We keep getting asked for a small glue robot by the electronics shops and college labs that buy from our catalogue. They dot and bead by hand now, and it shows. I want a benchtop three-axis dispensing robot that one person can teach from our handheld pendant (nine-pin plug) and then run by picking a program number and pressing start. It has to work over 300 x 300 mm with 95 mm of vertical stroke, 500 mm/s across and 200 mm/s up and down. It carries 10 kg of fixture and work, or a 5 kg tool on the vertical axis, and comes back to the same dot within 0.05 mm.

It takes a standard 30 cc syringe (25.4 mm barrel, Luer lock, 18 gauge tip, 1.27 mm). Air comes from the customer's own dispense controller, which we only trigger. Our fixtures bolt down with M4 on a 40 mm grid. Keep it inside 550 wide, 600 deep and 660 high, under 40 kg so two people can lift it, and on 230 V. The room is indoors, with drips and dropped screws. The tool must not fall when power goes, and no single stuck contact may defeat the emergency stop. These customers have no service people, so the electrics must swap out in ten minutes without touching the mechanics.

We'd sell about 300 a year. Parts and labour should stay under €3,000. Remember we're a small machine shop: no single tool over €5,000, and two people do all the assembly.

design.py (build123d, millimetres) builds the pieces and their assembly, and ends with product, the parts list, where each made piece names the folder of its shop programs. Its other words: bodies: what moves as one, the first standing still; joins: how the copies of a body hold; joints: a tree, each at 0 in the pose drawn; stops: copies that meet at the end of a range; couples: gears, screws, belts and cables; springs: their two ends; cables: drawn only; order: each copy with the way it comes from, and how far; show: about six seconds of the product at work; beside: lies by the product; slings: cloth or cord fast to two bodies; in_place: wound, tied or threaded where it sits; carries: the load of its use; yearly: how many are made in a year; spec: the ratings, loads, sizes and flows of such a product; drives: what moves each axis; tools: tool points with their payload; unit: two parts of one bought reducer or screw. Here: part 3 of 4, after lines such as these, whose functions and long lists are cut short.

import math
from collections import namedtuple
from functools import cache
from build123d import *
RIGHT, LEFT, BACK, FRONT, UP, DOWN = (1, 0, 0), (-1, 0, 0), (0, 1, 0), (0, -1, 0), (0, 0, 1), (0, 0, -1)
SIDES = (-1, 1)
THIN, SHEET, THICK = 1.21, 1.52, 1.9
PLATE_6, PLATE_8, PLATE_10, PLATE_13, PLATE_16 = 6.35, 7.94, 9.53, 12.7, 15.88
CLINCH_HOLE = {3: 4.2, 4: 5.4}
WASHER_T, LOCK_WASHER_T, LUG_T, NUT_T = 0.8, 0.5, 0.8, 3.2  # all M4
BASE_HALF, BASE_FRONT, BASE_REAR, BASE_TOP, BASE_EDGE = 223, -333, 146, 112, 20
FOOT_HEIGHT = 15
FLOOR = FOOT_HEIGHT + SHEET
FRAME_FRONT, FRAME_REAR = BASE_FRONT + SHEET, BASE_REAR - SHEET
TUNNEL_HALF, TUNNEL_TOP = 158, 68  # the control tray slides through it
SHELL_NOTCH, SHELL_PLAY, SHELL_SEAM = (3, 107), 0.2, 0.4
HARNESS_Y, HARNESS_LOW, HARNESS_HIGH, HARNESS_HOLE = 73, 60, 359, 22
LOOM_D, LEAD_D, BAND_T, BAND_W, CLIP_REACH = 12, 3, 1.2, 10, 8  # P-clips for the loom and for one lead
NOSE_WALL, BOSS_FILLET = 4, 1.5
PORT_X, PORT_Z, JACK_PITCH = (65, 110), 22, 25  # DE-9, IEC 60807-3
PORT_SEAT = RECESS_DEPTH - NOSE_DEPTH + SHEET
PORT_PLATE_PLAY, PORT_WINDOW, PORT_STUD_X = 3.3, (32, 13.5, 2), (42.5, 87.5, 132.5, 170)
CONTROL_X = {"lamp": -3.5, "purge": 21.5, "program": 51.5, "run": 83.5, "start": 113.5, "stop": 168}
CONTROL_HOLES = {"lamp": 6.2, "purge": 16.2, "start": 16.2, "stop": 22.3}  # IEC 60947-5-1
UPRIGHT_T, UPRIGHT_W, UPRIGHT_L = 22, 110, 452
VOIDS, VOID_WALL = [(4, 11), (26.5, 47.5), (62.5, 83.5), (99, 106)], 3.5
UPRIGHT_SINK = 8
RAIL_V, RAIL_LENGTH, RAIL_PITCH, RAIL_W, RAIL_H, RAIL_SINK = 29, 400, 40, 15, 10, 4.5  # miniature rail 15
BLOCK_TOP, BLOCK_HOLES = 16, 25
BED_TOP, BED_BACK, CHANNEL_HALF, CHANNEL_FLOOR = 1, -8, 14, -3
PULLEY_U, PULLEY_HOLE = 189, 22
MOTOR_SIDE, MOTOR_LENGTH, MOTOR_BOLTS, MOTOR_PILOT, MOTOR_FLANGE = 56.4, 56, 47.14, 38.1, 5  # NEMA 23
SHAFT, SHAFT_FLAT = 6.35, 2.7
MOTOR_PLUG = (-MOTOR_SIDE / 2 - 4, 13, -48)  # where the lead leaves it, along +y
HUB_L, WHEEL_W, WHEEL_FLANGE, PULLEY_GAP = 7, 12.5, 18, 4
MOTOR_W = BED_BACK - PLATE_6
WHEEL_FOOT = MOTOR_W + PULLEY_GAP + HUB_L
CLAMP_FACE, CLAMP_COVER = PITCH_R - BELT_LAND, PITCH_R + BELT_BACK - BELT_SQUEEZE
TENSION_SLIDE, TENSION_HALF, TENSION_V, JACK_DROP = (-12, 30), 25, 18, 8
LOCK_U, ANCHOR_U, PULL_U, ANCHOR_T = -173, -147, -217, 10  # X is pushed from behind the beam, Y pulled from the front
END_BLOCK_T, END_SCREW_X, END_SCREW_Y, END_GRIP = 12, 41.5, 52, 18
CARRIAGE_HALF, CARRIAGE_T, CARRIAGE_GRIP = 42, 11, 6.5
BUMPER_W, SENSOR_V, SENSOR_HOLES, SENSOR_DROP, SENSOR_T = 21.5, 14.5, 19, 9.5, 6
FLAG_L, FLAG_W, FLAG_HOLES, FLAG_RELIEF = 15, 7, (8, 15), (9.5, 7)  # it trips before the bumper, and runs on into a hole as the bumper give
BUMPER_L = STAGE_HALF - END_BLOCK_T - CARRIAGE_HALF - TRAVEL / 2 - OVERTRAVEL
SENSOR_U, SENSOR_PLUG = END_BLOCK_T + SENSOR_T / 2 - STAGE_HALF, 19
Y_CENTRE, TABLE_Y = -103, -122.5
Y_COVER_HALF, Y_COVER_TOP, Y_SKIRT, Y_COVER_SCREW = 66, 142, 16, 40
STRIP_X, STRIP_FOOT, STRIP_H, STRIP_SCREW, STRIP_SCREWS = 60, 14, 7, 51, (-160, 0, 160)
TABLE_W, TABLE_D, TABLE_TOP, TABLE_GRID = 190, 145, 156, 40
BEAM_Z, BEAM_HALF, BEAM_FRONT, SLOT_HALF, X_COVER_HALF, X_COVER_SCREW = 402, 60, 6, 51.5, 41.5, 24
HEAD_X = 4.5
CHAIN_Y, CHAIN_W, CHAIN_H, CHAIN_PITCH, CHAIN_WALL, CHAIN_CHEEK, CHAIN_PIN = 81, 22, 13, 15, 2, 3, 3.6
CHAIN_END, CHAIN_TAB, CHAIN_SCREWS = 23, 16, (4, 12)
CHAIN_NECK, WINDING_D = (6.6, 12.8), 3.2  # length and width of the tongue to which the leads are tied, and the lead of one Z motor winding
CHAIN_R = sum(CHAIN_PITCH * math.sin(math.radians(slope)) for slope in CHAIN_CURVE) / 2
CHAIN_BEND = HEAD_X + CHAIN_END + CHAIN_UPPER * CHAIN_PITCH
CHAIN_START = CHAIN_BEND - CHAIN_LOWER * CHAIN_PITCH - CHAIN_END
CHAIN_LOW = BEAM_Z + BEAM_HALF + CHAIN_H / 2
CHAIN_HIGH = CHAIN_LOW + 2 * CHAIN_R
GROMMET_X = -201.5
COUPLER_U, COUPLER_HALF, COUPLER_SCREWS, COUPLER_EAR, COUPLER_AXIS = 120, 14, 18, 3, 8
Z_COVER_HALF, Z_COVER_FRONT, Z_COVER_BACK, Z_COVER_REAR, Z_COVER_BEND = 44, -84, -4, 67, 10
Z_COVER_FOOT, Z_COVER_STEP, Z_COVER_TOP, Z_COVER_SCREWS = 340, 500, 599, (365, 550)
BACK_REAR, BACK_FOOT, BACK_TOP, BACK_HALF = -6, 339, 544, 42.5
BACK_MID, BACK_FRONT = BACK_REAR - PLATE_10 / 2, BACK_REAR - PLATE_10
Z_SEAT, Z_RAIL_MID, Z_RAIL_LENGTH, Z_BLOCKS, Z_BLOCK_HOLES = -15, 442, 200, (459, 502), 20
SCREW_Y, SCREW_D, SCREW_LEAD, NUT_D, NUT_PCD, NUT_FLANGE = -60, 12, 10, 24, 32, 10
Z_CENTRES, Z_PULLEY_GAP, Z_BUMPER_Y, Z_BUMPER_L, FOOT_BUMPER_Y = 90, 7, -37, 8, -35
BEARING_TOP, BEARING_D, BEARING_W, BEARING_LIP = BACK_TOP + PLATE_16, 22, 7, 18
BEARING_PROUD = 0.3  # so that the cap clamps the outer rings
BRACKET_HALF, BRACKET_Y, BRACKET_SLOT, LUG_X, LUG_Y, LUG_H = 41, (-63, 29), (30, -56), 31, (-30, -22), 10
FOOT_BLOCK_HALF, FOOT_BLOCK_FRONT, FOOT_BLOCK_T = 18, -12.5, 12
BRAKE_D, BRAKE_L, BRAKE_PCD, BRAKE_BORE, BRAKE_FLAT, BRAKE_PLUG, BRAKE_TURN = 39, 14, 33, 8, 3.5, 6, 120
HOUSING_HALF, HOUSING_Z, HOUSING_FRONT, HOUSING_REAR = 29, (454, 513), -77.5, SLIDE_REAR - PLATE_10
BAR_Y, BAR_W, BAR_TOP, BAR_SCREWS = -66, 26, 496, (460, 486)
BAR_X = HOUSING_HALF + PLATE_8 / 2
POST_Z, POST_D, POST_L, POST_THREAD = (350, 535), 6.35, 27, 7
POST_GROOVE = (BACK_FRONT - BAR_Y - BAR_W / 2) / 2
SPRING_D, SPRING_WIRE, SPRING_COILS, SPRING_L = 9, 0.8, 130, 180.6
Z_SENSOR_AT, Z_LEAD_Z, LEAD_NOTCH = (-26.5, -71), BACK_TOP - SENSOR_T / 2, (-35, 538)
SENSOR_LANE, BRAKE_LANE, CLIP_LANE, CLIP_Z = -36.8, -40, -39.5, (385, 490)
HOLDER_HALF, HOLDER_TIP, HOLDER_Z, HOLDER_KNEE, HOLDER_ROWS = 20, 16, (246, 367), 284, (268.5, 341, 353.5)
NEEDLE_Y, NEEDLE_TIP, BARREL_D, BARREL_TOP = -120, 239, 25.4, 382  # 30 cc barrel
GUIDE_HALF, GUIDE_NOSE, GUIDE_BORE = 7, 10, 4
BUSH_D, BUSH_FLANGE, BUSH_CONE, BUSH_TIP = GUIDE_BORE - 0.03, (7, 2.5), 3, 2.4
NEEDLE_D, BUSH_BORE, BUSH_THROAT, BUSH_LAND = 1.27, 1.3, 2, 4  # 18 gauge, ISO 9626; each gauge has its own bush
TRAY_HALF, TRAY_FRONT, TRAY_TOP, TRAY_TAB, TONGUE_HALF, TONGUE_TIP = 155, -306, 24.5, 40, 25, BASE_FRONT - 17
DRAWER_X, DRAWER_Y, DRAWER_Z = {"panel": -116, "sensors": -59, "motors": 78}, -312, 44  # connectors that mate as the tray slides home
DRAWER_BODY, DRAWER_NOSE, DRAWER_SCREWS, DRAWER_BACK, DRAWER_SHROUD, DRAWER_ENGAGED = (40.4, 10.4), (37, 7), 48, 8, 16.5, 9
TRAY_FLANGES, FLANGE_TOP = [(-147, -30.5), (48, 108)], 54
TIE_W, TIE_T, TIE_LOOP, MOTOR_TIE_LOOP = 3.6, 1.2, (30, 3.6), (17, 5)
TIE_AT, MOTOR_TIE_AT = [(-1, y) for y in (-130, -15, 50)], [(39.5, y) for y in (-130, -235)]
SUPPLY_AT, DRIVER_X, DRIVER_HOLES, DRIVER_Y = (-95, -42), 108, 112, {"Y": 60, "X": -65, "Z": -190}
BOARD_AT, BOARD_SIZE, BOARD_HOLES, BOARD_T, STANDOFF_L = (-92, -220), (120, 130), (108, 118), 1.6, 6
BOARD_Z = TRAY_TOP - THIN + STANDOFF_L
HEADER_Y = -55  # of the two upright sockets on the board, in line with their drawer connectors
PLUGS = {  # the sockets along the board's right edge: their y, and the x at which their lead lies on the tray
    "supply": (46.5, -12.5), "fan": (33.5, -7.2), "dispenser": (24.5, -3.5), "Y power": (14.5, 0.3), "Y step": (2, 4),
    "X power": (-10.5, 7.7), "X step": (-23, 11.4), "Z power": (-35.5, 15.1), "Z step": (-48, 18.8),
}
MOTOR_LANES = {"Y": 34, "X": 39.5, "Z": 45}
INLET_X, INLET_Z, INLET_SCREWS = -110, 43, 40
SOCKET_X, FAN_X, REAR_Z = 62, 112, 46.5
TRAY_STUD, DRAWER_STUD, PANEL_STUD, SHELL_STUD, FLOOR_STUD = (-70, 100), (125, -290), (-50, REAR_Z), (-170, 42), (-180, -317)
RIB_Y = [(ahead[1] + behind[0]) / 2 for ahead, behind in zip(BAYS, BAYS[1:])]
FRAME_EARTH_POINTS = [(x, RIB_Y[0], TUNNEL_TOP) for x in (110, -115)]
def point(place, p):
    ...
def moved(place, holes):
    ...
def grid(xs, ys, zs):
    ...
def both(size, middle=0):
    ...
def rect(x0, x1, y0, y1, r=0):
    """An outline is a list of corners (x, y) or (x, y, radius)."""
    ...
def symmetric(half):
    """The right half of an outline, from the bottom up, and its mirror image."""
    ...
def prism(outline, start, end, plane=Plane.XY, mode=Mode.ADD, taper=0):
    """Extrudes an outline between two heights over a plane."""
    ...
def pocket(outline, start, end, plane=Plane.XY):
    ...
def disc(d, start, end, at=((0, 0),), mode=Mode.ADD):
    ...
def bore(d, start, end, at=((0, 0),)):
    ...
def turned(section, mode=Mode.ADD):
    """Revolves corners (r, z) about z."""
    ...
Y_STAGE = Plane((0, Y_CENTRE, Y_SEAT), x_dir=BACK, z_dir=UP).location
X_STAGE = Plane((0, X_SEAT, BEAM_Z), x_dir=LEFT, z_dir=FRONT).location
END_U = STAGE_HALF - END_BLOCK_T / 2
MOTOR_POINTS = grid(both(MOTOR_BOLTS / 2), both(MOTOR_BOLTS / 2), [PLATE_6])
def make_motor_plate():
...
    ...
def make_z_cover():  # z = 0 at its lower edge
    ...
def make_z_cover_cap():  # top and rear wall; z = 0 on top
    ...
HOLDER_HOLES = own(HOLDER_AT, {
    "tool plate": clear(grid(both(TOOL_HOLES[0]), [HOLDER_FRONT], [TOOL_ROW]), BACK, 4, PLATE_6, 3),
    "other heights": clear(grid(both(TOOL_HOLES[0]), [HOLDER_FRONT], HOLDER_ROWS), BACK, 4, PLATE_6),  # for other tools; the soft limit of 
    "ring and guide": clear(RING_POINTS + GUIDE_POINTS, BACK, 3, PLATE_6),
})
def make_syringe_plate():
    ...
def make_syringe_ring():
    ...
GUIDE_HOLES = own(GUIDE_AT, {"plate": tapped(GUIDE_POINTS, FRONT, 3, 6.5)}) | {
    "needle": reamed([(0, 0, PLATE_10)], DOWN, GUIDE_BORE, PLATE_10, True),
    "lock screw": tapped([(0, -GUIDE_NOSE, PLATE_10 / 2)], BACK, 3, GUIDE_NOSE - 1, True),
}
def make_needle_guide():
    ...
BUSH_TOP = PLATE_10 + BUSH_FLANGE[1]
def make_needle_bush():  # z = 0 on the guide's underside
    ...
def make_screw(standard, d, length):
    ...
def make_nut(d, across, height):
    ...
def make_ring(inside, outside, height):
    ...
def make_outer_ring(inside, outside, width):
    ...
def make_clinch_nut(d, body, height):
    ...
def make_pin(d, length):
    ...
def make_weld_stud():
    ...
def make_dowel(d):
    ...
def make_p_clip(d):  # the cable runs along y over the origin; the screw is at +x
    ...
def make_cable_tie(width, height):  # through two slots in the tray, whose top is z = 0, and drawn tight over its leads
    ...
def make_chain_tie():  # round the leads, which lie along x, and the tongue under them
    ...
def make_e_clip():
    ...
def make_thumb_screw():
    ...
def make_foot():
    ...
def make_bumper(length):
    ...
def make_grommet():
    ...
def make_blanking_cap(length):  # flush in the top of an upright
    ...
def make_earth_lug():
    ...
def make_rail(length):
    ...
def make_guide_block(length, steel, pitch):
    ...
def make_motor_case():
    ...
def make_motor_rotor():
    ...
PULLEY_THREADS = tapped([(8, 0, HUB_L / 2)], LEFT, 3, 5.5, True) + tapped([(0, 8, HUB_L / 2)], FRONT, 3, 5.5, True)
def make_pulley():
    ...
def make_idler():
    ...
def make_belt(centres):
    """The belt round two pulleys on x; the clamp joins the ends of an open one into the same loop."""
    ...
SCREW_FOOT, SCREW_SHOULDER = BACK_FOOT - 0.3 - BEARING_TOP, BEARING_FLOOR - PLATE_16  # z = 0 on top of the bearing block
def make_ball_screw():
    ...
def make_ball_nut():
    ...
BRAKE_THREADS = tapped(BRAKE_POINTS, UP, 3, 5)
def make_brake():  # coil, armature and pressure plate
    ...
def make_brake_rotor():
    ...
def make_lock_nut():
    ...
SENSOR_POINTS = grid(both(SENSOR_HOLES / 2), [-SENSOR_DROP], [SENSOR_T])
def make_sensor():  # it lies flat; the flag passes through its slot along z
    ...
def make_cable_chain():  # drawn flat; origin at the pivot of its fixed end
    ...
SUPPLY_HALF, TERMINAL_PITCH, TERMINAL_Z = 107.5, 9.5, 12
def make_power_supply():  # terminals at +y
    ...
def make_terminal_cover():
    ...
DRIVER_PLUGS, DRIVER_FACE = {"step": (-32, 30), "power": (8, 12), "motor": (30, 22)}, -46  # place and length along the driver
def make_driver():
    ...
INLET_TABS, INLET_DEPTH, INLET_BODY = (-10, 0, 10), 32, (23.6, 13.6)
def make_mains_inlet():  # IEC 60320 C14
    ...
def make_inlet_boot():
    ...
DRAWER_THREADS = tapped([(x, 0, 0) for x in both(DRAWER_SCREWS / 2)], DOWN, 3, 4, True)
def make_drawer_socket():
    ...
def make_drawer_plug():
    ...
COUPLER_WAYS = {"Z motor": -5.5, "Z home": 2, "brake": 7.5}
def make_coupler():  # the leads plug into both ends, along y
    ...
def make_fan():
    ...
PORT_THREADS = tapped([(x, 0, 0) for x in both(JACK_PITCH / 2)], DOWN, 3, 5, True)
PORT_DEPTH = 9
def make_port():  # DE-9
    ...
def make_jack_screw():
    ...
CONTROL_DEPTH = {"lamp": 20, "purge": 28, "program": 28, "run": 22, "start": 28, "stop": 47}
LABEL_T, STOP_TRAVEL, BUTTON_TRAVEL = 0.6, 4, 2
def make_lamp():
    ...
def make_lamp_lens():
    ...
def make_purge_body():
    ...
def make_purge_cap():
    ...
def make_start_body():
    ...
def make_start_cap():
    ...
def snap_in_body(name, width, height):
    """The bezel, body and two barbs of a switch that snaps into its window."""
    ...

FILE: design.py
def make_program_selector():
    with BuildPart() as selector:
        snap_in_body("program", 23, 30)
        for x in both(4):
            pocket(rect(*both(2, x), *both(3)), 0.5, 2)  # digit window
            for y in both(9.5):
                prism(rect(*both(2.5, x), *both(1.8, y), 0.5), 2, 3.5)  # count up and down
    return selector.part


def make_run_switch():
    with BuildPart() as switch:
        snap_in_body("run", 17.5, 23)
        pocket(rect(*both(5.7), *both(8.2)), 0.3, 2)
    return switch.part


def make_run_rocker():
    with BuildPart() as rocker:
        prism([(-8, 0.3), (8, 0.3), (8, 2.4), (0, 2.8, 8), (-7, 5.5, 0.5)], *both(5.6), Plane.YZ)
    return rocker.part


def make_stop_body():
    with BuildPart() as body:
        disc(22, -13, 0)
        turned([(0, 0), (14.5, 0), (14.5, 6, 1), (0, 6)])
        bore(18.2, -STOP_TRAVEL - 2, 6)
    return body.part


def make_stop_head():
    with BuildPart() as head:
        turned([(0, -2), (9, -2), (9, 6 + STOP_TRAVEL), (17.5, 6 + STOP_TRAVEL, 1), (17.5, 17, 3), (12, 20, 4), (0, 20)])
        with BuildSketch(Plane.XY.offset(20)):  # twist-release arrows
            for start in (55, 175, 295):
                SlotArc(CenterArc((0, 0), 9.5, start, 75), 1.4)
        extrude(amount=-0.5, mode=Mode.SUBTRACT)
    return head.part


def make_stop_contacts():
    with BuildPart() as contacts:
        prism(rect(*both(14.5), *both(14.5), 2), -19, -13)
        for y in both(5):
            prism(rect(*both(19), *both(4.85, y)), -CONTROL_DEPTH["stop"], -19)
        bore(6, -CONTROL_DEPTH["stop"], 2 - CONTROL_DEPTH["stop"], grid(both(14), both(5), [0]))
    return contacts.part


HUB_FOOT = HOLDER_Z[0] + BUSH_TOP - NEEDLE_TIP  # syringe and needle: z = 0 at the needle's tip


def make_syringe():
    r, top = BARREL_D / 2, BARREL_TOP - NEEDLE_TIP
    with BuildPart() as syringe:
        prism(symmetric([(8, -14, 6), (22, -7, 4), (22, 7, 4), (8, 14, 6)]), top - 2, top)
        bore(BARREL_D - 1, top - 2, top)
        turned([  # Luer lock tip, ISO 80369-7, 6% taper
            (1, 25), (2, 25), (2.24, 33), (4, 33), (4, 27), (5.3, 27), (5.3, 34), (r, 39, 3), (r, top), (r - 1.3, top), (r - 1.3, 40, 2), (1, 35),
        ])
    return syringe.part


def make_needle_hub():
    with BuildPart() as hub:
        turned([(NEEDLE_D / 2, HUB_FOOT), (3, HUB_FOOT), (3.5, 31), (3.9, 31), (3.9, 32), (2.2, 32), (1.96, 24), (NEEDLE_D / 2, 23)])
    return hub.part


def make_needle():
    with BuildPart() as needle:
        turned(rect(0.42, NEEDLE_D / 2, 0, 23))
    return needle.part


PENDANT_H, PENDANT_GRIP, PENDANT_HEAD, PLUG_L = 28, (42, 125), (55, 190), 38


def make_pendant():
    with BuildPart() as pendant:
        prism(symmetric([(PENDANT_GRIP[0], 0, 8), (*PENDANT_GRIP, 4), (PENDANT_HEAD[0], PENDANT_GRIP[1], 7), (*PENDANT_HEAD, 8)]), 0, PENDANT_H)
        fillet(pendant.edges().group_by(Axis.Z)[-1] + pendant.edges().group_by(Axis.Z)[0], 3)
    return pendant.part


def make_pendant_display():
    with BuildPart() as display:
        prism(rect(*both(PENDANT_HEAD[0] - 5), PENDANT_GRIP[1] + 5, PENDANT_HEAD[1] - 5, 3), 0, 1)
        pocket(rect(*both(38), PENDANT_GRIP[1] + 16, PENDANT_HEAD[1] - 16), 0.6, 1)
    return display.part


def make_pendant_keypad():
    with BuildPart() as keypad:
        prism(rect(*both(PENDANT_GRIP[0] - 5), 6, PENDANT_GRIP[1] - 8, 3), 0, 0.5)
        with BuildSketch(), Locations((0, 61)), GridLocations(13.5, 13, 5, 8):
            Rectangle(10, 9)
        extrude(amount=1.1)
    return keypad.part


def make_lead_plug():  # DE-9 hood with two locking screws; the lead leaves at -y
    with BuildPart() as plug:
        prism(symmetric([(6, -PLUG_L, 2), (10, -20, 4), (16.5, -16, 2), (16.5, 0, 1)]), *both(7.5))
        with Locations(Plane.XZ):
            disc(5, 10, PLUG_L - 4, [(x, 0) for x in both(JACK_PITCH / 2 + 0.5)])
    return plug.part


def make_ferrite():
    with BuildPart() as ferrite:
        turned([(2.5, -17), (9, -17, 4), (9, 17, 4), (2.5, 17)])
    return ferrite.part


# ---------------------------------------------------------------- places

def facing(at, way, across=None):
    return Plane(at, x_dir=across, z_dir=way).location


def within(places, *offsets):
    return [place * offset for place in places for offset in offsets]


def heads(places, holes, grip):
    """Screws that enter tapped holes through grip mm of other pieces."""
    return within(places, *[facing(h.at - h.way * grip, -h.way) for h in holes])


def from_behind(holes):
    return [h._replace(at=h.at + h.way * h.depth, way=-h.way) for h in holes]


def bearing_on(places, holes):
    """Screws whose heads lie on the mouths or counterbores of clearance holes."""
    return heads(places, holes, -holes[0].sink)


def dowels(place, holes):
    """Dowels that stand on the floors of their holes."""
    return heads([place], holes, -holes[0].depth)


HOME, HEAD, NOSE = Pos(0, 0, 0), Pos(HEAD_X, 0, 0), Pos(0, BASE_FRONT, FOOT_HEIGHT)
STAGES = [Y_STAGE, X_STAGE]
CARRIED = [Y_STAGE * Pos(TABLE_Y - Y_CENTRE, 0, 0), X_STAGE * Pos(-HEAD_X, 0, 0)]
CARRIERS = within(CARRIED, Pos(0, 0, BLOCK_TOP))
END_BLOCKS = within(STAGES, Pos(END_U, 0, 0), Rot(0, 0, 180) * Pos(END_U, 0, 0))
IDLERS = within(STAGES, Pos(-PULLEY_U, 0, 0))
IDLER_BEARINGS = within(IDLERS, Pos(0, 0, WHEEL_FOOT), Pos(0, 0, AXLE_CLIP - 4))
MOTORS = within(STAGES, Pos(PULLEY_U, 0, MOTOR_W)) + [HEAD * Z_MOTOR_AT]
MOTOR_CASES = [MOTORS[0] * Rot(0, 0, 90), *MOTORS[1:]]  # the socket of Y is turned out of the tray's way
BALL_SCREW, BRAKE = HEAD * Pos(0, SCREW_Y, BEARING_TOP), HEAD * FOOT_BLOCK_AT
FIXED_BEARINGS = within([BALL_SCREW], Pos(0, 0, SCREW_SHOULDER), Pos(0, 0, SCREW_SHOULDER + BEARING_W))
FOOT_BEARING = BALL_SCREW * Pos(0, 0, SCREW_FOOT - FOOT_BEARING_W)
PULLEYS = within(MOTORS[:2], Pos(0, 0, PULLEY_GAP)) + within([MOTORS[2], BALL_SCREW], Pos(0, 0, Z_PULLEY_GAP))
BELT_BLOCKS = within(CARRIED, facing((0, 0, 0), BACK, LEFT))
SENSORS = within(END_BLOCKS[1::2], facing((-END_BLOCK_T / 2, SENSOR_V, BUMPER_W), LEFT, FRONT)) + [HEAD * facing((*Z_SENSOR_AT, BACK_TOP), DOWN, RIGHT)]
FLAGS = within(CARRIED, facing((-CARRIAGE_HALF, -SENSOR_V, BUMPER_W), LEFT, FRONT)) + [HEAD * facing((*Z_SENSOR_AT, HOUSING_Z[1]), UP, RIGHT)]
TABLE = Pos(0, TABLE_Y, TABLE_TOP - PLATE_10)
Z_RAIL = HEAD * facing((0, Z_SEAT, Z_RAIL_MID), FRONT, UP)
POSTS = [HEAD * facing((x, y, z), way) for y, z, way in ((BAR_Y + BAR_W / 2, POST_Z[0], BACK), (BACK_FRONT, POST_Z[1], FRONT)) for x in both(BAR_X)]
SPRING_FEET = [(HEAD_X + x, BACK_FRONT - POST_GROOVE, (sum(POST_Z) - SPRING_L) / 2) for x in both(BAR_X)]
NEEDLE = HEAD * Pos(0, NEEDLE_Y, NEEDLE_TIP)
Z_DOWELS = dowels(HEAD * BACK_AT, BACK_HOLES["dowels"]) + dowels(HEAD * SLIDE_AT, SLIDE_HOLES["dowels"])
BRIDGE_DOWELS = dowels(HOME, FRAME_HOLES["dowels"]) + dowels(X_STAGE, BEAM_HOLES["dowels"])
LOOM_CLIPS = [facing((0, y, TUNNEL_TOP), DOWN, RIGHT) for y in RIB_Y[1:]]
LEAD_CLIPS = [HEAD * facing((CLIP_LANE, BACK_FRONT, z), FRONT, RIGHT) for z in CLIP_Z]
COUPLER = X_STAGE * facing((COUPLER_U, 0, BED_BACK), DOWN, LEFT)
DRAWER_SOCKETS = [facing((x, BASE_FRONT, DRAWER_Z), BACK, RIGHT) for x in DRAWER_X.values()]
DRAWER_PLUGS = [facing((x, DRAWER_Y + THIN, DRAWER_Z), FRONT, RIGHT) for x in DRAWER_X.values()]
PORT_STUDS = [NOSE * facing((x, PORT_SEAT, PORT_Z), BACK, RIGHT) for x in PORT_STUD_X]
VOID_TOPS = [[Pos(x, sum(span) / 2, FOOT_HEIGHT + UPRIGHT_L) for x in both(BASE_HALF + UPRIGHT_T / 2)] for span in VOIDS]
CHAIN_MOUTHS = [Pos(CHAIN_START, CHAIN_Y, CHAIN_LOW), Pos(HEAD_X, CHAIN_Y, CHAIN_HIGH)]
CHAIN_FIXINGS = [mouth * Pos(x, 0, -CHAIN_H / 2) for mouth in CHAIN_MOUTHS for x in CHAIN_SCREWS]

CONTROLS = {name: NOSE * PANEL.location * Pos(x, 0, 0) for name, x in CONTROL_X.items()}
STOP = CONTROLS["stop"] * Pos(0, 0, LABEL_T)
BEHIND_PANEL = facing((0, 0, -NOSE_WALL), DOWN, RIGHT)
PORTS = [NOSE * facing((x, PORT_SEAT, PORT_Z), FRONT, RIGHT) for x in PORT_X] + [facing((SOCKET_X, FRAME_REAR, REAR_Z), BACK, LEFT)]
INLET, FAN = facing((INLET_X, BASE_REAR, INLET_Z), BACK, LEFT), facing((FAN_X, FRAME_REAR, REAR_Z), FRONT, RIGHT)
INLET_FIXINGS, FAN_FIXINGS = within([INLET], *[Pos(0, y, 0) for y in both(INLET_SCREWS / 2)]), within([FAN], *[Pos(p) for p in FAN_POINTS])
EARTHS = {  # lugs: five on studs, one over the inlet's own nut, and two on the frame
    "inlet": Pos(*TRAY_STUD, TRAY_TOP),
    "panel": facing((PANEL_STUD[0], FRAME_REAR, PANEL_STUD[1]), FRONT, RIGHT),
    "shell": facing((SHELL_STUD[0], FRAME_FRONT, SHELL_STUD[1]), BACK, DOWN),
    "floor": Pos(*FLOOR_STUD, FLOOR) * Rot(0, 0, 180),
    "drawer": Pos(*DRAWER_STUD, TRAY_TOP),
    "tray": Pos(*TRAY_STUD, TRAY_TOP + LUG_T + LOCK_WASHER_T + NUT_T) * Rot(0, 0, 20),
    "frame right": facing(FRAME_EARTH_POINTS[0], DOWN, RIGHT),
    "frame left": facing(FRAME_EARTH_POINTS[1], DOWN, RIGHT),
}
EARTH_LUGS = list(EARTHS.values())
PENDANT_X, PENDANT_Y, COIL_R = -365, -115, 55
PENDANT = Pos(PENDANT_X, PENDANT_Y, 0)
COIL = Vector(PENDANT_X + COIL_R, PENDANT_Y - PLUG_L - 100, 0)
LOOSE_PLUG = Pos(COIL + (40, 6, 7.5)) * Rot(0, 0, -90)
FERRITES = [facing((PENDANT_X, PENDANT_Y - PLUG_L - 45, 9), FRONT), facing(COIL + (-20, 6, 9), RIGHT)]


def in_beds(name, grip, behind=False):
    """The screws of one group in the beds of Y and X."""
    holes = Y_BED_HOLES[name] + moved(X_STAGE, X_BED_HOLES[name])
    return heads([HOME], from_behind(holes) if behind else holes, grip)


CAP, BUTTON, SUNK, GRUB = "ISO4762", "ISO7380", "ISO10642", "ISO4026"
JACK_L, Z_JACK_L, LOCK_L = 20, 16, 10
SCREWS = {  # standard, thread, length, places; those of the drives, guides and moving parts take medium thread locker
    "Rail screw": (CAP, 3, 12, in_beds("rails", RAIL_H - RAIL_SINK)),
    "Motor screw": (CAP, 4, 10, within(MOTORS, *[facing((x, y, -MOTOR_FLANGE), DOWN) for x, y, _ in MOTOR_POINTS])),
    "Pulley set screw": (GRUB, 3, 5, heads(PULLEYS, PULLEY_THREADS, SHAFT_FLAT + 5 - 8)),
    "Motor plate screw": (CAP, 4, 12, in_beds("motor plate", PLATE_6, True)),
    "Tension lock screw": (CAP, 4, 20, in_beds("tension slide", PLATE_13 + WASHER_T, True)),
    "Anchor screw": (CAP, 4, 20, in_beds("anchor", PLATE_13, True)),
    "Tension screw": (CAP, 4, JACK_L, [
        Y_STAGE * facing((PULL_U - ANCHOR_T / 2, 0, BED_BACK - JACK_DROP), LEFT), IDLERS[1] * facing((TENSION_SLIDE[1] + JACK_L, 0, BED_BACK - JACK_DROP), RIGHT),
    ]),
    "Belt cover screw": (BUTTON, 3, 10, heads(BELT_BLOCKS, BELT_BLOCK_HOLES["cover"], CLAMP_COVER - CLAMP_FACE + THICK)),
    "Belt block screw": (CAP, 3, 12, bearing_on(CARRIERS, CARRIER_HOLES["belt block"])),
    "Guide block screw": (CAP, 3, 10, bearing_on(CARRIERS, CARRIER_HOLES["guide blocks"])),
    "End block screw": (CAP, 4, 25, in_beds("end blocks", END_GRIP)),
    "Sensor screw": (BUTTON, 3, 10, within(SENSORS, *[Pos(p) for p in SENSOR_POINTS])),
    "Flag screw": (BUTTON, 3, 6, within(FLAGS, *[Pos(x, 0, THIN) for x in FLAG_HOLES])),
    "Side strip screw": (BUTTON, 3, 10, heads([HOME], FRAME_HOLES["side strips"], SHEET + THIN)),
    "Y cover screw": (BUTTON, 3, 6, heads(END_BLOCKS[:2], Y_END_HOLES["cover"], THIN)),
    "X cover screw": (BUTTON, 3, 8, heads(END_BLOCKS[2:], X_END_HOLES["cover"], THICK)),
    "Table screw": (CAP, 4, 12, bearing_on([TABLE], TABLE_HOLES["saddle"])),
    "Bulkhead screw": (BUTTON, 4, 10, heads([HOME], FRAME_HOLES["bulkhead"], SHEET)),
    "Shell screw": (BUTTON, 4, 10, heads([HOME], FRAME_HOLES["shell"], SHEET + SHELL_PLAY)),
    "Nose screw": (BUTTON, 4, 10, heads([NOSE], NOSE_HOLES["bosses"], SHEET)),
    "Bottom plate screw": (BUTTON, 3, 8, heads([HOME], FRAME_HOLES["bottom plate"], SHEET)),
    "Foot screw": (CAP, 5, 16, heads([HOME], FRAME_HOLES["feet"], SHEET + 4.2)),
    "Rear panel screw": (BUTTON, 4, 10, heads([HOME], FRAME_HOLES["rear panel"], SHEET)),
    "Upright foot screw": (CAP, 6, 25, heads([HOME], FRAME_HOLES["uprights"], UPRIGHT_T - UPRIGHT_SINK)),
    "Upright top screw": (CAP, 6, 25, heads([X_STAGE], BEAM_HOLES["uprights"], UPRIGHT_T - UPRIGHT_SINK)),
    "Rear cover screw": (BUTTON, 3, 6, heads([X_STAGE], BEAM_HOLES["rear cover"], SHEET)),
    "Chain screw": (BUTTON, 3, 6, within(CHAIN_FIXINGS, Pos(0, 0, CHAIN_WALL))),
    "Chain bracket screw": (BUTTON, 3, 8, heads([HEAD * BACK_AT], from_behind(BACK_HOLES["chain bracket"]), SHEET)),
    "Head screw": (CAP, 4, 20, bearing_on([HEAD * BACK_AT], BACK_HOLES["carriage"])),
    "Z rail screw": (CAP, 3, 12, heads([HEAD * BACK_AT], BACK_HOLES["rail"], RAIL_H - RAIL_SINK)),
    "Z block screw": (CAP, 3, 10, bearing_on([HEAD * SLIDE_AT], SLIDE_HOLES["guide blocks"])),
    "Housing screw": (CAP, 4, 45, bearing_on([HEAD * HOUSING_AT], HOUSING_HOLES["slide plate"])),
    "Ball nut screw": (CAP, 4, 16, heads([HEAD * HOUSING_AT], HOUSING_HOLES["ball nut"], NUT_FLANGE)),
    "Bearing block screw": (CAP, 4, 20, bearing_on([HEAD * BEARING_AT], BEARING_HOLES["back plate"])),
    "Bearing cap screw": (BUTTON, 3, 8, heads([HEAD * BEARING_AT], BEARING_HOLES["cap"], BEARING_PROUD + THICK)),
    "Foot block screw": (CAP, 4, 16, bearing_on([HEAD * FOOT_BLOCK_AT], FOOT_BLOCK_HOLES["back plate"])),
    "Motor bracket screw": (CAP, 4, 14, heads([HEAD * BEARING_AT], BEARING_HOLES["motor bracket"], PLATE_6 + WASHER_T)),
    "Z tension screw": (CAP, 4, Z_JACK_L, heads(MOTORS[2:], BRACKET_HOLES["jack screws"], BACK_REAR + Z_JACK_L - SCREW_Y - Z_CENTRES - LUG_Y[1])),
    "Bar screw": (CAP, 4, 16, heads([HEAD * HOUSING_AT], HOUSING_HOLES["bars"], PLATE_8)),
    "Tool plate screw": (CAP, 4, 12, bearing_on([HEAD * TOOL_AT], TOOL_PLATE_HOLES["bars"])),
    "Z cover screw": (BUTTON, 3, 6, [HEAD * facing((s * Z_COVER_HALF, BACK_MID, z), (s, 0, 0)) for s in SIDES for z in Z_COVER_SCREWS]),
    "Holder screw": (CAP, 4, 12, bearing_on([HEAD * HOLDER_AT], HOLDER_HOLES["tool plate"])),
    "Ring screw": (BUTTON, 3, 12, bearing_on([HEAD * HOLDER_AT], from_behind(HOLDER_HOLES["ring and guide"]))),
    "Needle lock screw": (CAP, 3, LOCK_L, heads([HEAD * GUIDE_AT], GUIDE_HOLES["lock screw"], LOCK_L + BUSH_D / 2 - GUIDE_NOSE)),
    "Supply screw": (BUTTON, 4, 5, [facing(p, DOWN) * Pos(0, 0, LOCK_WASHER_T) for p in SUPPLY_POINTS]),  # may enter 4 at most
    "Driver screw": (BUTTON, 3, 8, [Pos(x, y, TRAY_TOP + 4) for x, y, _ in DRIVER_POINTS]),
    "Board screw": (BUTTON, 3, 6, [Pos(x, y, BOARD_Z + BOARD_T) for x, y, _ in BOARD_POINTS]),
    "Tray screw": (BUTTON, 4, 8, [facing((x, BASE_REAR, z), BACK) for x, z in TRAY_SCREWS]),
    "Earth screw": (BUTTON, 4, 8, heads([HOME], FRAME_HOLES["earth"], LUG_T + LOCK_WASHER_T)),
    "Inlet screw": (SUNK, 3, 10, within(INLET_FIXINGS, Pos(0, 0, 3))),
    "Fan screw": (BUTTON, 3, 16, within(FAN_FIXINGS, facing((0, 0, -SHEET), DOWN))),
    "Brake screw": (BUTTON, 3, 16, heads([BRAKE], BRAKE_THREADS, FOOT_BLOCK_T)),
    "Drawer screw": (BUTTON, 3, 6, heads(DRAWER_SOCKETS, DRAWER_THREADS, SHEET) + heads(DRAWER_PLUGS, DRAWER_THREADS, THIN)),
    "Clip screw": (BUTTON, 4, 10, heads([HOME], FRAME_HOLES["loom clips"], 2 * BAND_T) + heads([HEAD * BACK_AT], BACK_HOLES["lead clips"], 2 * BAND_T)),
    "Coupler screw": (BUTTON, 3, 8, heads([X_STAGE], from_behind(BEAM_HOLES["coupler"]), COUPLER_EAR)),
}


def under_heads(thickness, *names):
    return [place * Pos(0, 0, -thickness) for name in names for place in SCREWS[name][3]]


def screws(name):
    *size, places = SCREWS[name]
    return each(places, make_screw(*size))


def each(places, piece):
    return [place * piece for place in places]


# ---------------------------------------------------------------- cables

def cable(d, colour, corners, on_head=None):
    """A cable along corners that are rounded to 3.2 diameters; from the corner on_head it rides with the head."""
    corners = [Vector(c) for c in corners]
    ways = [(b - a).normalized() for a, b in zip(corners, corners[1:])]
    stations = [(0, corners[0], ways[0])]
    for k, (corner, before, after) in enumerate(zip(corners[1:], ways, ways[1:]), 1):
        radius = CHAIN_R if abs(corner.X - CHAIN_BEND - CHAIN_R) < 0.01 and corner.Z > BEAM_Z else 3.2 * d
        reach = radius * math.tan(math.radians(before.get_angle(after)) / 2)
        for at, way in ((corner - before * reach, before), (corner + after * reach, after)):
            if (at - stations[-1][1]).length > 1:
                stations.append((k, at, way))
    stations.append((len(corners), corners[-1], ways[-1]))
    return {"d": d, "finish": f"{colour} plastic", "through": [["head" if on_head and k >= on_head else "base", list(at), list(way)] for k, at, way in stations]}


def off_board(plug, d, aside=0):
    """Three corners: out of a socket on the motion board's edge, and down to its lane on the tray."""
    y, lane = PLUGS[plug]
    edge, y, z = BOARD_AT[0] + BOARD_SIZE[0] / 2, BOARD_AT[1] + y - aside, BOARD_Z + BOARD_T + 2.5
    return [(edge - 5, y, z), (edge + 5, y, z), (lane + aside, y, TRAY_TOP + d / 2)]


def along_tray(corners, y):
    """The corners, and one more where their lane ends."""
    return [*corners, (corners[-1][0], y, corners[-1][2])]


def at_driver(axis, plug, lane):
    """Two corners: from the lane x into a plug of a driver."""
    return grid((lane, DRIVER_X + DRIVER_FACE), [DRIVER_Y[axis] + DRIVER_PLUGS[plug][0]], [TRAY_TOP + TERMINAL_Z])


def to_driver(axis, plug, d):
    end = at_driver(axis, plug, MOTOR_LANES["Z"])
    return along_tray(off_board(f"{axis} {plug}", d), end[0][1]) + end


def from_driver(axis, aside):
    """A motor's lead on the tray, from its driver to the drawer plug."""
    lane, floor = MOTOR_LANES[axis], TRAY_TOP + 2.5
    start = at_driver(axis, "motor", lane)[::-1]
    return [*start, (lane, start[0][1] - 24, floor), (lane, MOTOR_TIE_AT[-1][1] - 14, floor), *at_plug("motors", aside, 18)]


def at_plug(name, aside, reach):
    """Two corners on the tray, into the back of a drawer plug."""
    return grid([DRAWER_X[name] + aside], [DRAWER_Y + THIN + DRAWER_BACK + y for y in (reach, 0)], [DRAWER_Z])


def at_socket(name, aside, reach, rise=0):
    """Two corners in the nose, into the back of a drawer socket."""
    x, y = DRAWER_X[name] + aside, BASE_FRONT - DRAWER_BACK
    return [(x, y - reach, DRAWER_Z + rise), (x, y, DRAWER_Z)]


def at_supply(terminal, reach):
    y = SUPPLY_AT[1] + SUPPLY_HALF
    return grid([SUPPLY_AT[0] + terminal * TERMINAL_PITCH], (y + reach, y), [TRAY_TOP + TERMINAL_Z])


def at_inlet(tab):
    return [point(INLET, (INLET_TABS[tab], 0, z)) for z in (-INLET_DEPTH, -INLET_DEPTH - 10)]


def at_lug(name):
    """Three corners: down beside an earth lug, and into its barrel."""
    return [point(EARTHS[name], corner) for corner in ((-30, 0, 22), (-30, 0, 2.2), (-18, 0, 2.2))]


def to_panel_socket(start, way):
    """A wire of the controls, along its own way behind the bulkhead's window, and round into the panel's drawer socket."""
    y, z = WIRE_RUN[0] + 2 * (way % 3), WIRE_RUN[1] + 2 * (way // 3)
    turn, end = at_socket("panel", 18 - 2 * way, 12)
    return [*start, (start[-1].X - 16, y, z), (turn[0], y, z), (turn[0], turn[1], WIRE_RUN[1] - 8), turn, end]


def at_control(name, aside=0):
    return [point(CONTROLS[name], (aside, 0, -CONTROL_DEPTH[name] - behind)) for behind in (0, 10)]


def in_loom(lead):
    """From its drawer socket round into the loom, which runs back under the ribs on the centre line."""
    socket, aside, reach, rise, x, z = LOOM[lead]
    turn, end = at_socket(socket, aside, reach, rise)
    low, high = DRAWER_Z + 4 + z, TUNNEL_TOP - BAND_T - LOOM_D / 2 + z
    return [end, turn, (x, turn[1], turn[2]), (x, BASE_FRONT + 10, low), (x, RIB_Y[0] + 20, low), (x, RIB_Y[0] + 70, high), (x, LOOM_TURN + x, high)]


def to_bridge(lead):
    """On over the tray, and up the left upright."""
    (*_, x, z), (across, outward) = LOOM[lead], RISERS[lead]
    y, riser = HARNESS_Y + across, -BASE_HALF - UPRIGHT_T / 2 - 2 - outward
    return [
        *in_loom(lead), *grid((-50, -140), [LOOM_TURN + x], [LOOM_OVER + z]), *grid((-185, riser), [y], [HARNESS_LOW - outward]),
        *grid((riser, -205), [y], [HARNESS_HIGH + outward]),
    ]


def at_coupler(lead, z, aside=0):
    """Two corners: from the height z into the coupler's nearer end."""
    x, y, _ = point(COUPLER, (COUPLER_WAYS[lead] + aside, 0, COUPLER_AXIS))
    return [(x, y, z), (x, y, BEAM_Z + math.copysign(COUPLER_HALF, z - BEAM_Z))]


def through_chain(lead, lane, aside=0):
    """From the coupler through the chain, to where the lead turns into the head at x = lane."""
    y, under, turn, loop = CHAIN_Y + CHAIN_LANES[lead] + aside, CHAIN_LOW - 32.5, GROMMET_X - 3, CHAIN_BEND + CHAIN_R
    return [
        *at_coupler(lead, under + y - CHAIN_Y, aside)[::-1], (turn, y, under), (turn, y, CHAIN_LOW),
        (loop, y, CHAIN_LOW), (loop, y, CHAIN_HIGH), (HEAD_X + lane, y, CHAIN_HIGH),
    ]


def into_head(lead, lane):
    """On from the chain, past the Z motor and through the back plate's notch."""
    return through_chain(lead, lane) + [(HEAD_X + lane, y, z) for y, z in ((60, CHAIN_HIGH), (36, Z_LEAD_Z), (-25, Z_LEAD_Z))]


def at_motor(k, reach, aside=0):
    return [point(MOTOR_CASES[k], Vector(MOTOR_PLUG) + (aside, y, 0)) for y in (reach, 0)]


def at_sensor(k, reach):
    return [point(SENSORS[k], (0, -SENSOR_PLUG - y, SENSOR_T / 2)) for y in (reach, 0)]


def at_brake(reach):
    return [point(BRAKE * Rot(0, 0, BRAKE_TURN), (BRAKE_D / 2 + BRAKE_PLUG + r, 0, BRAKE_L / 2)) for r in (reach, 0)]


# The ways of the cables
WIRE_RUN, LOOM_TURN, LOOM_OVER = (-323, 72), 40, 75
LOOM = {  # drawer socket, the place in it, how far forward and up the lead turns, and where it lies in the loom
    "Y motor": ("motors", 2, 17.5, 9, 0, 2.9), "X motor": ("motors", -6, 17.5, 3.7, 2.5, -1.45), "Z motor": ("motors", -14, 17.5, -1.5, -2.5, -1.45),
    "X home": ("sensors", -14, 15, -5, 0, -4.5), "Z home": ("sensors", -5, 15, 5, -3.9, 2.25), "brake": ("sensors", 4, 18, 14, 3.9, 2.25),
}
RISERS = {"Z home": (-7, 0), "Z motor": (-2.7, 0), "X home": (1.6, 0), "X motor": (5.9, 0), "brake": (1.6, -3.8)}  # places in the upright
CHAIN_LANES = {"Z motor": -3.1, "Z home": 1.7, "brake": 4.8}
PAIR = (("red", -1), ("black", 1))  # two leads, and how far each lies from their middle
BUTTON_WIRES = [(colour, at_control(name, 1.25 * s)) for name in ("lamp", "purge", "program", "run", "start") for colour, s in PAIR]
STOP_WIRES = [
    (colour, [point(STOP, (x, 5 * s + lane, -CONTROL_DEPTH["stop"] - behind)) for x, behind in ((14 * lane, 0), (14 * lane, 7), (-33, 7))])
    for colour, s in (("yellow", -1), ("orange", 1)) for lane in SIDES
]
CLIP_Y = BACK_FRONT - BAND_T - LEAD_D / 2

# Rails: mains 230 V, 1.1 A: the inlet, wired through its slow 4 A fuse and two-pole switch, to the supply's L and N, under a boot and a cover.
# Earth: inlet to the tray's stud, under a nut of its own; on to the supply and the rear panel; from the tray's front stud through the motors'
# drawer connector to the frame, and from there to the shell and the bottom plate.
# 24 V, 8.8 A: supply to the motion board. Motor 24 V, 6 A peak: through the board's two 10 A relays to the X, Y and Z drivers, two cores of 0.75 mm2 each.
# 5 V, 1 A and 3.3 V, 0.3 A: made on the board for the logic, the drivers' inputs, the sensors and the pendant.
# X, Y and Z motors, 2.8 A: each from its 4.2 A driver by four cores of 0.5 mm2; step, direction and enable come from the board. No encoders.
# Z brake, 24 V, 0.2 A: two cores from the board's brake output, through both stop contacts; it closes before the Z driver is disabled.
# X, Y and Z home sensors: three cores each to a filtered board input. X and Z cables rise in the left upright; those of Z go on from a coupler through the chain.
# Stop button: each closed contact has its own pair and drops one of the two relays; either also cuts the brake's current and the glue.
# The second relay closes first and charges the drivers through a resistor; it opens again if their rail has not risen in 0.3 s.
# After a stop the relays stay open until both have been seen open and start is pressed.
# Lamp, purge, selector (a ribbon of eight, and its common), run switch, start, stop and both ports: to the panel's drawer connector. The dispenser socket and the 24 V fan: to the board.
# Dispenser socket: a floating contact, 60 V 0.5 A, for the pedal input of the separate dispense controller.
# In the chain each winding of the Z motor has its own two-core lead. All four are chain cables, tied to the tongue of each end bracket.
# No cable leaves the tray: it unplugs as it is drawn out, and its own leads are tied to its floor, where they pass under the Y motor.
CABLES = [
    cable(2.4, "brown", at_inlet(2) + at_supply(-4, 12)),
    cable(2.4, "blue", at_inlet(1) + at_supply(-3, 12)),
    cable(2.4, "green", [*at_inlet(0), (-112, 96, 34), *at_lug("inlet")[1:]]),
    cable(2.4, "green", at_supply(-2, 14)[::-1] + at_lug("tray")[1:]),
    cable(2.4, "green", [*at_lug("panel")[:0:-1], (-80, 104, REAR_Z), *at_lug("tray")]),
    cable(2.4, "green", at_lug("drawer")[:0:-1] + at_plug("motors", 15, 13)),
    cable(2.4, "green", [*at_socket("motors", 15, 9)[::-1], at_socket("motors", 15, 9, 16)[0], (80, -320, 60), *at_lug("frame right")[1:]]),
    *[cable(2.4, "green", at_lug("frame left")[:0:-1] + [bend] + at_lug(end)[1:]) for bend, end in (((-147, -320, 66), "shell"), ((-150, -317, 56), "floor"))],
    *[
        cable(3, colour, along_tray(off_board("supply", 3, 1.6 * s), at_supply(k, 16 + 1.6 * s)[0][1]) + at_supply(k, 16 + 1.6 * s))
        for (colour, s), k in zip(PAIR, (3, 0))
    ],
    *[cable(d, colour, to_driver(axis, plug, d)) for axis in "YXZ" for plug, d, colour in (("power", 3.6, "red"), ("step", 3.2, "grey"))],
    *[cable(5, "black", from_driver(axis, aside)) for axis, aside in zip("YXZ", (-14, -6, 2))],
    *[
        cable(2, "grey", [  # flat looms from the board's upright sockets
            *grid([DRAWER_X[name]], [BOARD_AT[1] + HEADER_Y], (BOARD_Z + BOARD_T, FLANGE_TOP + 3)), Vector(at_plug(name, 0, 10)[0]) + (0, 0, 13), *at_plug(name, 0, 10),
        ])
        for name in ("panel", "sensors")
    ],
    cable(3, "grey", [
        *along_tray(off_board("dispenser", 3), 106), (38, 106, TRAY_TOP + 1.5), *[point(PORTS[2], (0, 0, -PORT_DEPTH - behind)) for behind in (28, 0)],
    ]),
    *[
        cable(1.6, colour, [
            *along_tray(off_board("fan", 1.6, 0.9 * s), 128 - s), (66, 128 - s, TRAY_TOP + 0.8), *[point(FAN, (x, -12, 6 + s)) for x in (-30, -20)],
        ])
        for colour, s in PAIR
    ],
    cable(5, "black", in_loom("Y motor") + at_motor(0, 18)),
    cable(5, "black", to_bridge("X motor") + at_motor(1, BEAM_Z - HARNESS_HIGH - MOTOR_PLUG[1])),
    *[
        cable(d, "black", to_bridge(lead) + at_coupler(lead, HARNESS_HIGH + rise))
        for lead, d, rise in (("Z motor", 5, 11), ("Z home", LEAD_D, 1), ("brake", LEAD_D, -2))
    ],
    cable(LEAD_D, "grey", [*to_bridge("X home"), (-100, HARNESS_Y + 4, HARNESS_HIGH), (-40, HARNESS_Y, BEAM_Z + SENSOR_V), *at_sensor(1, 39.5)]),
    cable(LEAD_D, "grey", [*at_socket("sensors", 13, 11)[::-1], at_socket("sensors", 13, 11, 20)[0], *at_sensor(0, 48)]),
    *[cable(WINDING_D, "black", through_chain("Z motor", MOTOR_PLUG[0] - s, s) + at_motor(2, 8, -s), on_head=5) for s in both(WINDING_D / 2)],
    cable(LEAD_D, "black", into_head("Z home", SENSOR_LANE) + at_sensor(2, 8), on_head=5),
    cable(LEAD_D, "black", [
        *into_head("brake", BRAKE_LANE), (HEAD_X + BRAKE_LANE, -25, CLIP_Z[1] + 32),
        *grid([HEAD_X + CLIP_LANE], [CLIP_Y], (CLIP_Z[1] + 12, BACK_FOOT + BRAKE_L / 2)), *at_brake(18),
    ], on_head=5),
    *[cable(1.6, colour, to_panel_socket(start, way)) for way, (colour, start) in enumerate(BUTTON_WIRES + STOP_WIRES)],
    *[
        cable(3.6, "grey", [
            *[point(port, (0, 0, -PORT_DEPTH - behind)) for behind in (0, 13)], (10, -347.5, z), (-50, -366, z), *at_socket("panel", aside, reach),
        ])
        for port, z, aside, reach in zip(PORTS, (36.5, 32.5), (-12, -17), (24, 29))
    ],
    cable(5, "light grey", [  # the pendant's lead, coiled on the bench
        (PENDANT_X, PENDANT_Y - PLUG_L, PENDANT_H / 2), point(FERRITES[0], (0, 0, -24)), point(FERRITES[0], (0, 0, 22)),
        *[COIL + Vector(-COIL_R - 4, 0, 2.6 + 0.7 * k).rotate(Axis.Z, 22.5 + 45 * k) for k in range(15)],
        COIL + (-COIL_R - 4, 6, 9), point(FERRITES[1], (0, 0, 18)), point(LOOSE_PLUG, (0, -PLUG_L, 1.5)),
    ]),
]

if __name__ == "__main__":
    assembly = Compound(children=[
        HOME * make_base_frame(),  # Base frame-1
        facing((-BASE_HALF, HARNESS_Y, HARNESS_LOW), RIGHT) * make_ring(19, HARNESS_HOLE + 0.2, 22),  # Harness grommet-1
        HOME * make_shell(),  # Shell-1
        upright_at(FRAME_FRONT, 0) * make_bulkhead(),  # Bulkhead-1
        Pos(0, 0, FOOT_HEIGHT) * make_bottom_plate(),  # Bottom plate-1
        *each([Pos(x, y, FOOT_HEIGHT) for x, y, _ in FOOT_POINTS], make_foot()),  # Foot
        *each(DRAWER_SOCKETS, make_drawer_socket()),  # Drawer socket
        *each(LOOM_CLIPS, make_p_clip(LOOM_D)),  # Loom clip
        NOSE * make_nose(),  # Nose-1
        *each(dowels(NOSE, NOSE_HOLES["dowels"]), make_dowel(4)),  # Nose dowel
        NOSE * upright_at(PORT_SEAT, 0) * make_port_plate(),  # Port plate-1
        *each(PORT_STUDS, make_weld_stud()),  # Port plate stud
        *each(within(PORT_STUDS, Pos(0, 0, NOSE_WALL)), make_ring(3.2, 7, 0.5)),  # Port plate washer
        *each(within(PORT_STUDS, Pos(0, 0, NOSE_WALL + 0.5)), make_nut(3, 5.5, 2.4)),  # Port plate nut
        CONTROLS["lamp"] * make_lamp(),  # Power lamp-1
        CONTROLS["lamp"] * make_lamp_lens(),  # Power lamp lens-1
        CONTROLS["lamp"] * BEHIND_PANEL * make_nut(6, 8, 2),  # Lamp nut-1
        CONTROLS["purge"] * make_purge_body(),  # Purge button-1
        CONTROLS["purge"] * make_purge_cap(),  # Purge button cap-1
        CONTROLS["program"] * make_program_selector(),  # Program selector-1
        CONTROLS["run"] * make_run_switch(),  # Run switch-1
        CONTROLS["run"] * make_run_rocker(),  # Run switch rocker-1
        CONTROLS["start"] * make_start_body(),  # Start button-1
        CONTROLS["start"] * make_start_cap(),  # Start button cap-1
        *each(within([CONTROLS["purge"], CONTROLS["start"]], BEHIND_PANEL), make_nut(16, 19, 3)),  # Button nut
        CONTROLS["stop"] * make_ring(CONTROL_HOLES["stop"], 47, LABEL_T),  # Stop collar-1
        STOP * make_stop_body(),  # Stop button-1
        STOP * make_stop_head(),  # Stop button head-1
        CONTROLS["stop"] * BEHIND_PANEL * make_nut(22, 26, 6),  # Stop button nut-1
        STOP * make_stop_contacts(),  # Stop button contacts-1
        *each(PORTS, make_port()),  # Port

        *each(heads(PORTS, PORT_THREADS, SHEET), make_jack_screw()),  # Jack screw
        upright_at(BASE_REAR, 0) * make_rear_panel(),  # Rear panel-1
        HOME * make_control_tray(),  # Control tray-1
        Pos(*SUPPLY_AT, TRAY_TOP) * make_power_supply(),  # Power supply-1
        Pos(*SUPPLY_AT, TRAY_TOP) * make_terminal_cover(),  # Terminal cover-1
        *each(DRAWER_PLUGS, make_drawer_plug()),  # Drawer plug
        *each([Pos(*at, TRAY_TOP) for at in TIE_AT], make_cable_tie(*TIE_LOOP)),  # Cable tie
        *each([Pos(*at, TRAY_TOP) for at in MOTOR_TIE_AT], make_cable_tie(*MOTOR_TIE_LOOP)),  # Motor cable tie
        *each([Pos(DRIVER_X, y, TRAY_TOP) for y in DRIVER_Y.values()], make_driver()),  # Stepper driver
        Pos(*BOARD_AT, BOARD_Z) * make_motion_board(),  # Motion board-1
        *each([Pos(p) for p in BOARD_POINTS], make_ring(3, CLINCH_HOLE[3], STANDOFF_L)),  # Standoff
        *each([facing(p, DOWN) for p in DRIVER_POINTS], make_clinch_nut(3, 6.3, 1.5)),  # Driver clinch nut
        *each([facing((x, FRAME_REAR - THIN, z), FRONT) for x, z in TRAY_SCREWS], make_clinch_nut(4, 7.9, 2)),  # Tray clinch nut
        *each([lug * Pos(0, 0, -t) for lug, t in zip(EARTH_LUGS, (THIN, SHEET, SHEET, SHEET, THIN))], make_pin(4, 12)),  # Earth stud
        *each(EARTH_LUGS, make_earth_lug()),  # Earth lug
        *each(within(EARTH_LUGS, Pos(0, 0, LUG_T)) + under_heads(LOCK_WASHER_T, "Supply screw"), make_ring(4.3, 8, LOCK_WASHER_T)),  # Lock washer
        *each(within(EARTH_LUGS[:6], Pos(0, 0, LUG_T + LOCK_WASHER_T)), make_nut(4, 7, NUT_T)),  # Earth nut
        INLET * make_mains_inlet(),  # Mains inlet-1
        INLET * make_inlet_boot(),  # Inlet boot-1
        FAN * make_fan(),  # Fan-1
        *each(within(INLET_FIXINGS, facing((0, 0, -SHEET), DOWN, RIGHT)) + within(FAN_FIXINGS, Pos(0, 0, 10)), make_nut(3, 5.5, 2.4)),  # Panel nut
        Pos(BASE_HALF, 0, FOOT_HEIGHT) * make_right_upright(),  # Right upright-1
        Pos(-BASE_HALF, 0, FOOT_HEIGHT) * make_left_upright(),  # Left upright-1
        *each(VOID_TOPS[0] + VOID_TOPS[3], make_blanking_cap(VOIDS[0][1] - VOIDS[0][0])),  # Narrow blanking cap
        *each(VOID_TOPS[1] + VOID_TOPS[2], make_blanking_cap(VOIDS[1][1] - VOIDS[1][0])),  # Wide blanking cap
        *each(BRIDGE_DOWELS, make_dowel(6)),  # Bridge dowel
        X_STAGE * make_beam(),  # Beam-1
        COUPLER * make_coupler(),  # Coupler-1
        X_STAGE * Pos(0, 0, X_END[1]) * make_x_front_cover(),  # X front cover-1
        Pos(0, 0, BEAM_Z) * make_x_rear_cover(),  # X rear cover-1
        Pos(GROMMET_X, CHAIN_Y, BEAM_Z + BEAM_HALF) * make_grommet(),  # Grommet-1
        facing((CHAIN_START + CHAIN_END, CHAIN_Y, CHAIN_LOW), FRONT, RIGHT) * make_cable_chain(),  # Cable chain-1
        *each(within(CHAIN_FIXINGS, facing((0, 0, -SHEET), DOWN)), make_clinch_nut(3, 6.3, 1.5)),  # Chain clinch nut
        *each(within(CHAIN_MOUTHS, Pos(-CHAIN_NECK[0] / 2, 0, 0)), make_chain_tie()),  # Chain tie
        Pos(0, Y_CENTRE, Y_COVER_TOP) * make_y_cover(),  # Y cover-1
        *each([Pos(0, Y_CENTRE, BASE_TOP) * Rot(0, 0, a) * Pos(STRIP_X, 0, 0) for a in (0, 180)], make_y_side_strip()),  # Y side strip
        *each(END_BLOCKS[:2], make_y_end_block()),  # Y end block
        *each(END_BLOCKS[2:], make_x_end_block()),  # X end block
        *each(within(END_BLOCKS, facing((-END_BLOCK_T / 2, 0, BUMPER_W), LEFT)) + [HEAD * Pos(0, FOOT_BUMPER_Y, BACK_FOOT)], make_bumper(BUMPER_L)),  # Bumper
        *each(within(STAGES, Pos(0, -RAIL_V, 0), Pos(0, RAIL_V, 0)), make_rail(RAIL_LENGTH)),  # Rail
        *each(within(CARRIED, Pos(0, -RAIL_V, 0), Pos(0, RAIL_V, 0)), make_guide_block(58.8, 43.4, BLOCK_HOLES)),  # Guide block
        *each(MOTORS[:2], make_motor_plate()),  # Motor plate
        *each(MOTOR_CASES, make_motor_case()),  # Motor
        *each(MOTORS, make_motor_rotor()),  # Motor rotor
        *each(PULLEYS, make_pulley()),  # Pulley
        *each(within(IDLERS, Pos(0, 0, BED_BACK)), make_tension_slide()),  # Tension slide
        X_STAGE * Pos(ANCHOR_U, 0, BED_BACK) * make_tension_anchor(),  # Tension anchor-1
        Y_STAGE * Pos(PULL_U, 0, BED_BACK) * make_pull_anchor(),  # Pull anchor-1
        *each(under_heads(WASHER_T, "Tension lock screw", "Motor bracket screw"), make_ring(4.3, 9, WASHER_T)),  # Slot washer
        *each(IDLERS, make_idler_axle()),  # Idler axle
        *each(within(IDLERS, Pos(0, 0, WHEEL_FOOT)), make_idler()),  # Idler
        *each(IDLER_BEARINGS, make_ring(4, 5.6, 4)),  # Idler bearing inner
        *each(IDLER_BEARINGS, make_outer_ring(5.6, 9, 4)),  # Idler bearing outer
        *each(within(IDLERS, Pos(0, 0, WHEEL_FOOT + 4)), make_ring(4.2, 5.6, WHEEL_W - 8)),  # Idler spacer
        *each(within(IDLERS, Pos(0, 0, AXLE_CLIP)), make_e_clip()),  # Idler clip
        *each(within(STAGES, Pos(0, 0, WHEEL_FOOT + WHEEL_W / 2)), make_belt(2 * PULLEY_U)),  # Belt
        *each(BELT_BLOCKS, make_belt_block()),  # Belt block
        *each(within(BELT_BLOCKS, Pos(0, 0, CLAMP_COVER)), make_belt_cover()),  # Belt cover
        *each(SENSORS, make_sensor()),  # Home sensor
        *each(FLAGS, make_flag()),  # Flag
        CARRIERS[0] * make_saddle(),  # Saddle-1
        *each(dowels(CARRIERS[0], SADDLE_HOLES["dowels"]), make_dowel(4)),  # Table dowel
        TABLE * make_table(),  # Table-1
        CARRIERS[1] * make_x_carriage(),  # X carriage-1
        *each(dowels(CARRIERS[1], X_CARRIAGE_HOLES["dowels"]), make_dowel(4)),  # Head dowel
        HEAD * BACK_AT * make_z_back_plate(),  # Z back plate-1
        *each(Z_DOWELS, make_dowel(4)),  # Z dowel
        *each(LEAD_CLIPS, make_p_clip(LEAD_D)),  # Lead clip
        Z_RAIL * make_rail(Z_RAIL_LENGTH),  # Z rail-1
        *each([Z_RAIL * Pos(z - Z_RAIL_MID, 0, 0) for z in Z_BLOCKS], make_guide_block(42.1, 26.7, Z_BLOCK_HOLES)),  # Z guide block
        HEAD * BEARING_AT * make_z_bearing_block(),  # Z bearing block-1
        *each(FIXED_BEARINGS, make_ring(8, 12.5, BEARING_W)),  # Fixed bearing inner
        *each(FIXED_BEARINGS, make_outer_ring(12.5, BEARING_D, BEARING_W)),  # Fixed bearing outer
        BALL_SCREW * Pos(0, 0, BEARING_PROUD) * make_bearing_cap(),  # Bearing cap-1
        BALL_SCREW * Pos(0, 0, BEARING_PROUD) * make_lock_nut(),  # Lock nut-1
        BALL_SCREW * make_ball_screw(),  # Ball screw-1
        HEAD * HOUSING_AT * make_ball_nut(),  # Ball nut-1
        HEAD * FOOT_BLOCK_AT * make_z_foot_block(),  # Z foot block-1
        BRAKE * make_brake(),  # Z brake-1
        BRAKE * make_brake_rotor(),  # Z brake rotor-1
        FOOT_BEARING * make_ring(6, 8.2, FOOT_BEARING_W),  # Foot bearing inner-1
        FOOT_BEARING * make_outer_ring(8.2, FOOT_BEARING_D, FOOT_BEARING_W),  # Foot bearing outer-1
        MOTORS[2] * make_z_motor_bracket(),  # Z motor bracket-1
        BALL_SCREW * Pos(0, Z_CENTRES / 2, Z_PULLEY_GAP + HUB_L + WHEEL_W / 2) * Rot(0, 0, 90) * make_belt(Z_CENTRES),  # Z belt-1
        HEAD * facing((0, Z_BUMPER_Y, BACK_TOP), DOWN) * make_bumper(Z_BUMPER_L),  # Z bumper-1
        HEAD * SLIDE_AT * make_z_slide_plate(),  # Z slide plate-1
        HEAD * HOUSING_AT * make_nut_housing(),  # Nut housing-1
        *each([HEAD * BAR_AT * Pos(x, 0, 0) for x in both(BAR_X)], make_z_bar()),  # Z bar
        *each(POSTS, make_spring_post()),  # Spring post
        *each([Pos(p) for p in SPRING_FEET], make_z_spring()),  # Z spring
        HEAD * TOOL_AT * make_tool_plate(),  # Tool plate-1
        HEAD * Pos(0, BACK_REAR, CHAIN_BRACKET_TOP) * make_chain_bracket(),  # Chain bracket-1
        HEAD * Pos(0, 0, Z_COVER_FOOT) * make_z_cover(),  # Z cover-1
        HEAD * Pos(0, 0, Z_COVER_TOP) * make_z_cover_cap(),  # Z cover cap-1
        HEAD * HOLDER_AT * make_syringe_plate(),  # Syringe plate-1
        HEAD * RING_AT * make_syringe_ring(),  # Syringe ring-1
        HEAD * GUIDE_AT * make_needle_guide(),  # Needle guide-1
        HEAD * GUIDE_AT * make_needle_bush(),  # Needle bush-1
        HEAD * RING_AT * facing((0, -BARREL_D / 2 - 16, PLATE_8 / 2), FRONT) * make_thumb_screw(),  # Thumb screw-1
        NEEDLE * make_syringe(),  # Syringe-1
        NEEDLE * make_needle_hub(),  # Needle hub-1
        NEEDLE * make_needle(),  # Needle-1
        PENDANT * make_pendant(),  # Pendant-1
        PENDANT * Pos(0, 0, PENDANT_H) * make_pendant_display(),  # Pendant display-1
        PENDANT * Pos(0, 0, PENDANT_H) * make_pendant_keypad(),  # Pendant keypad-1
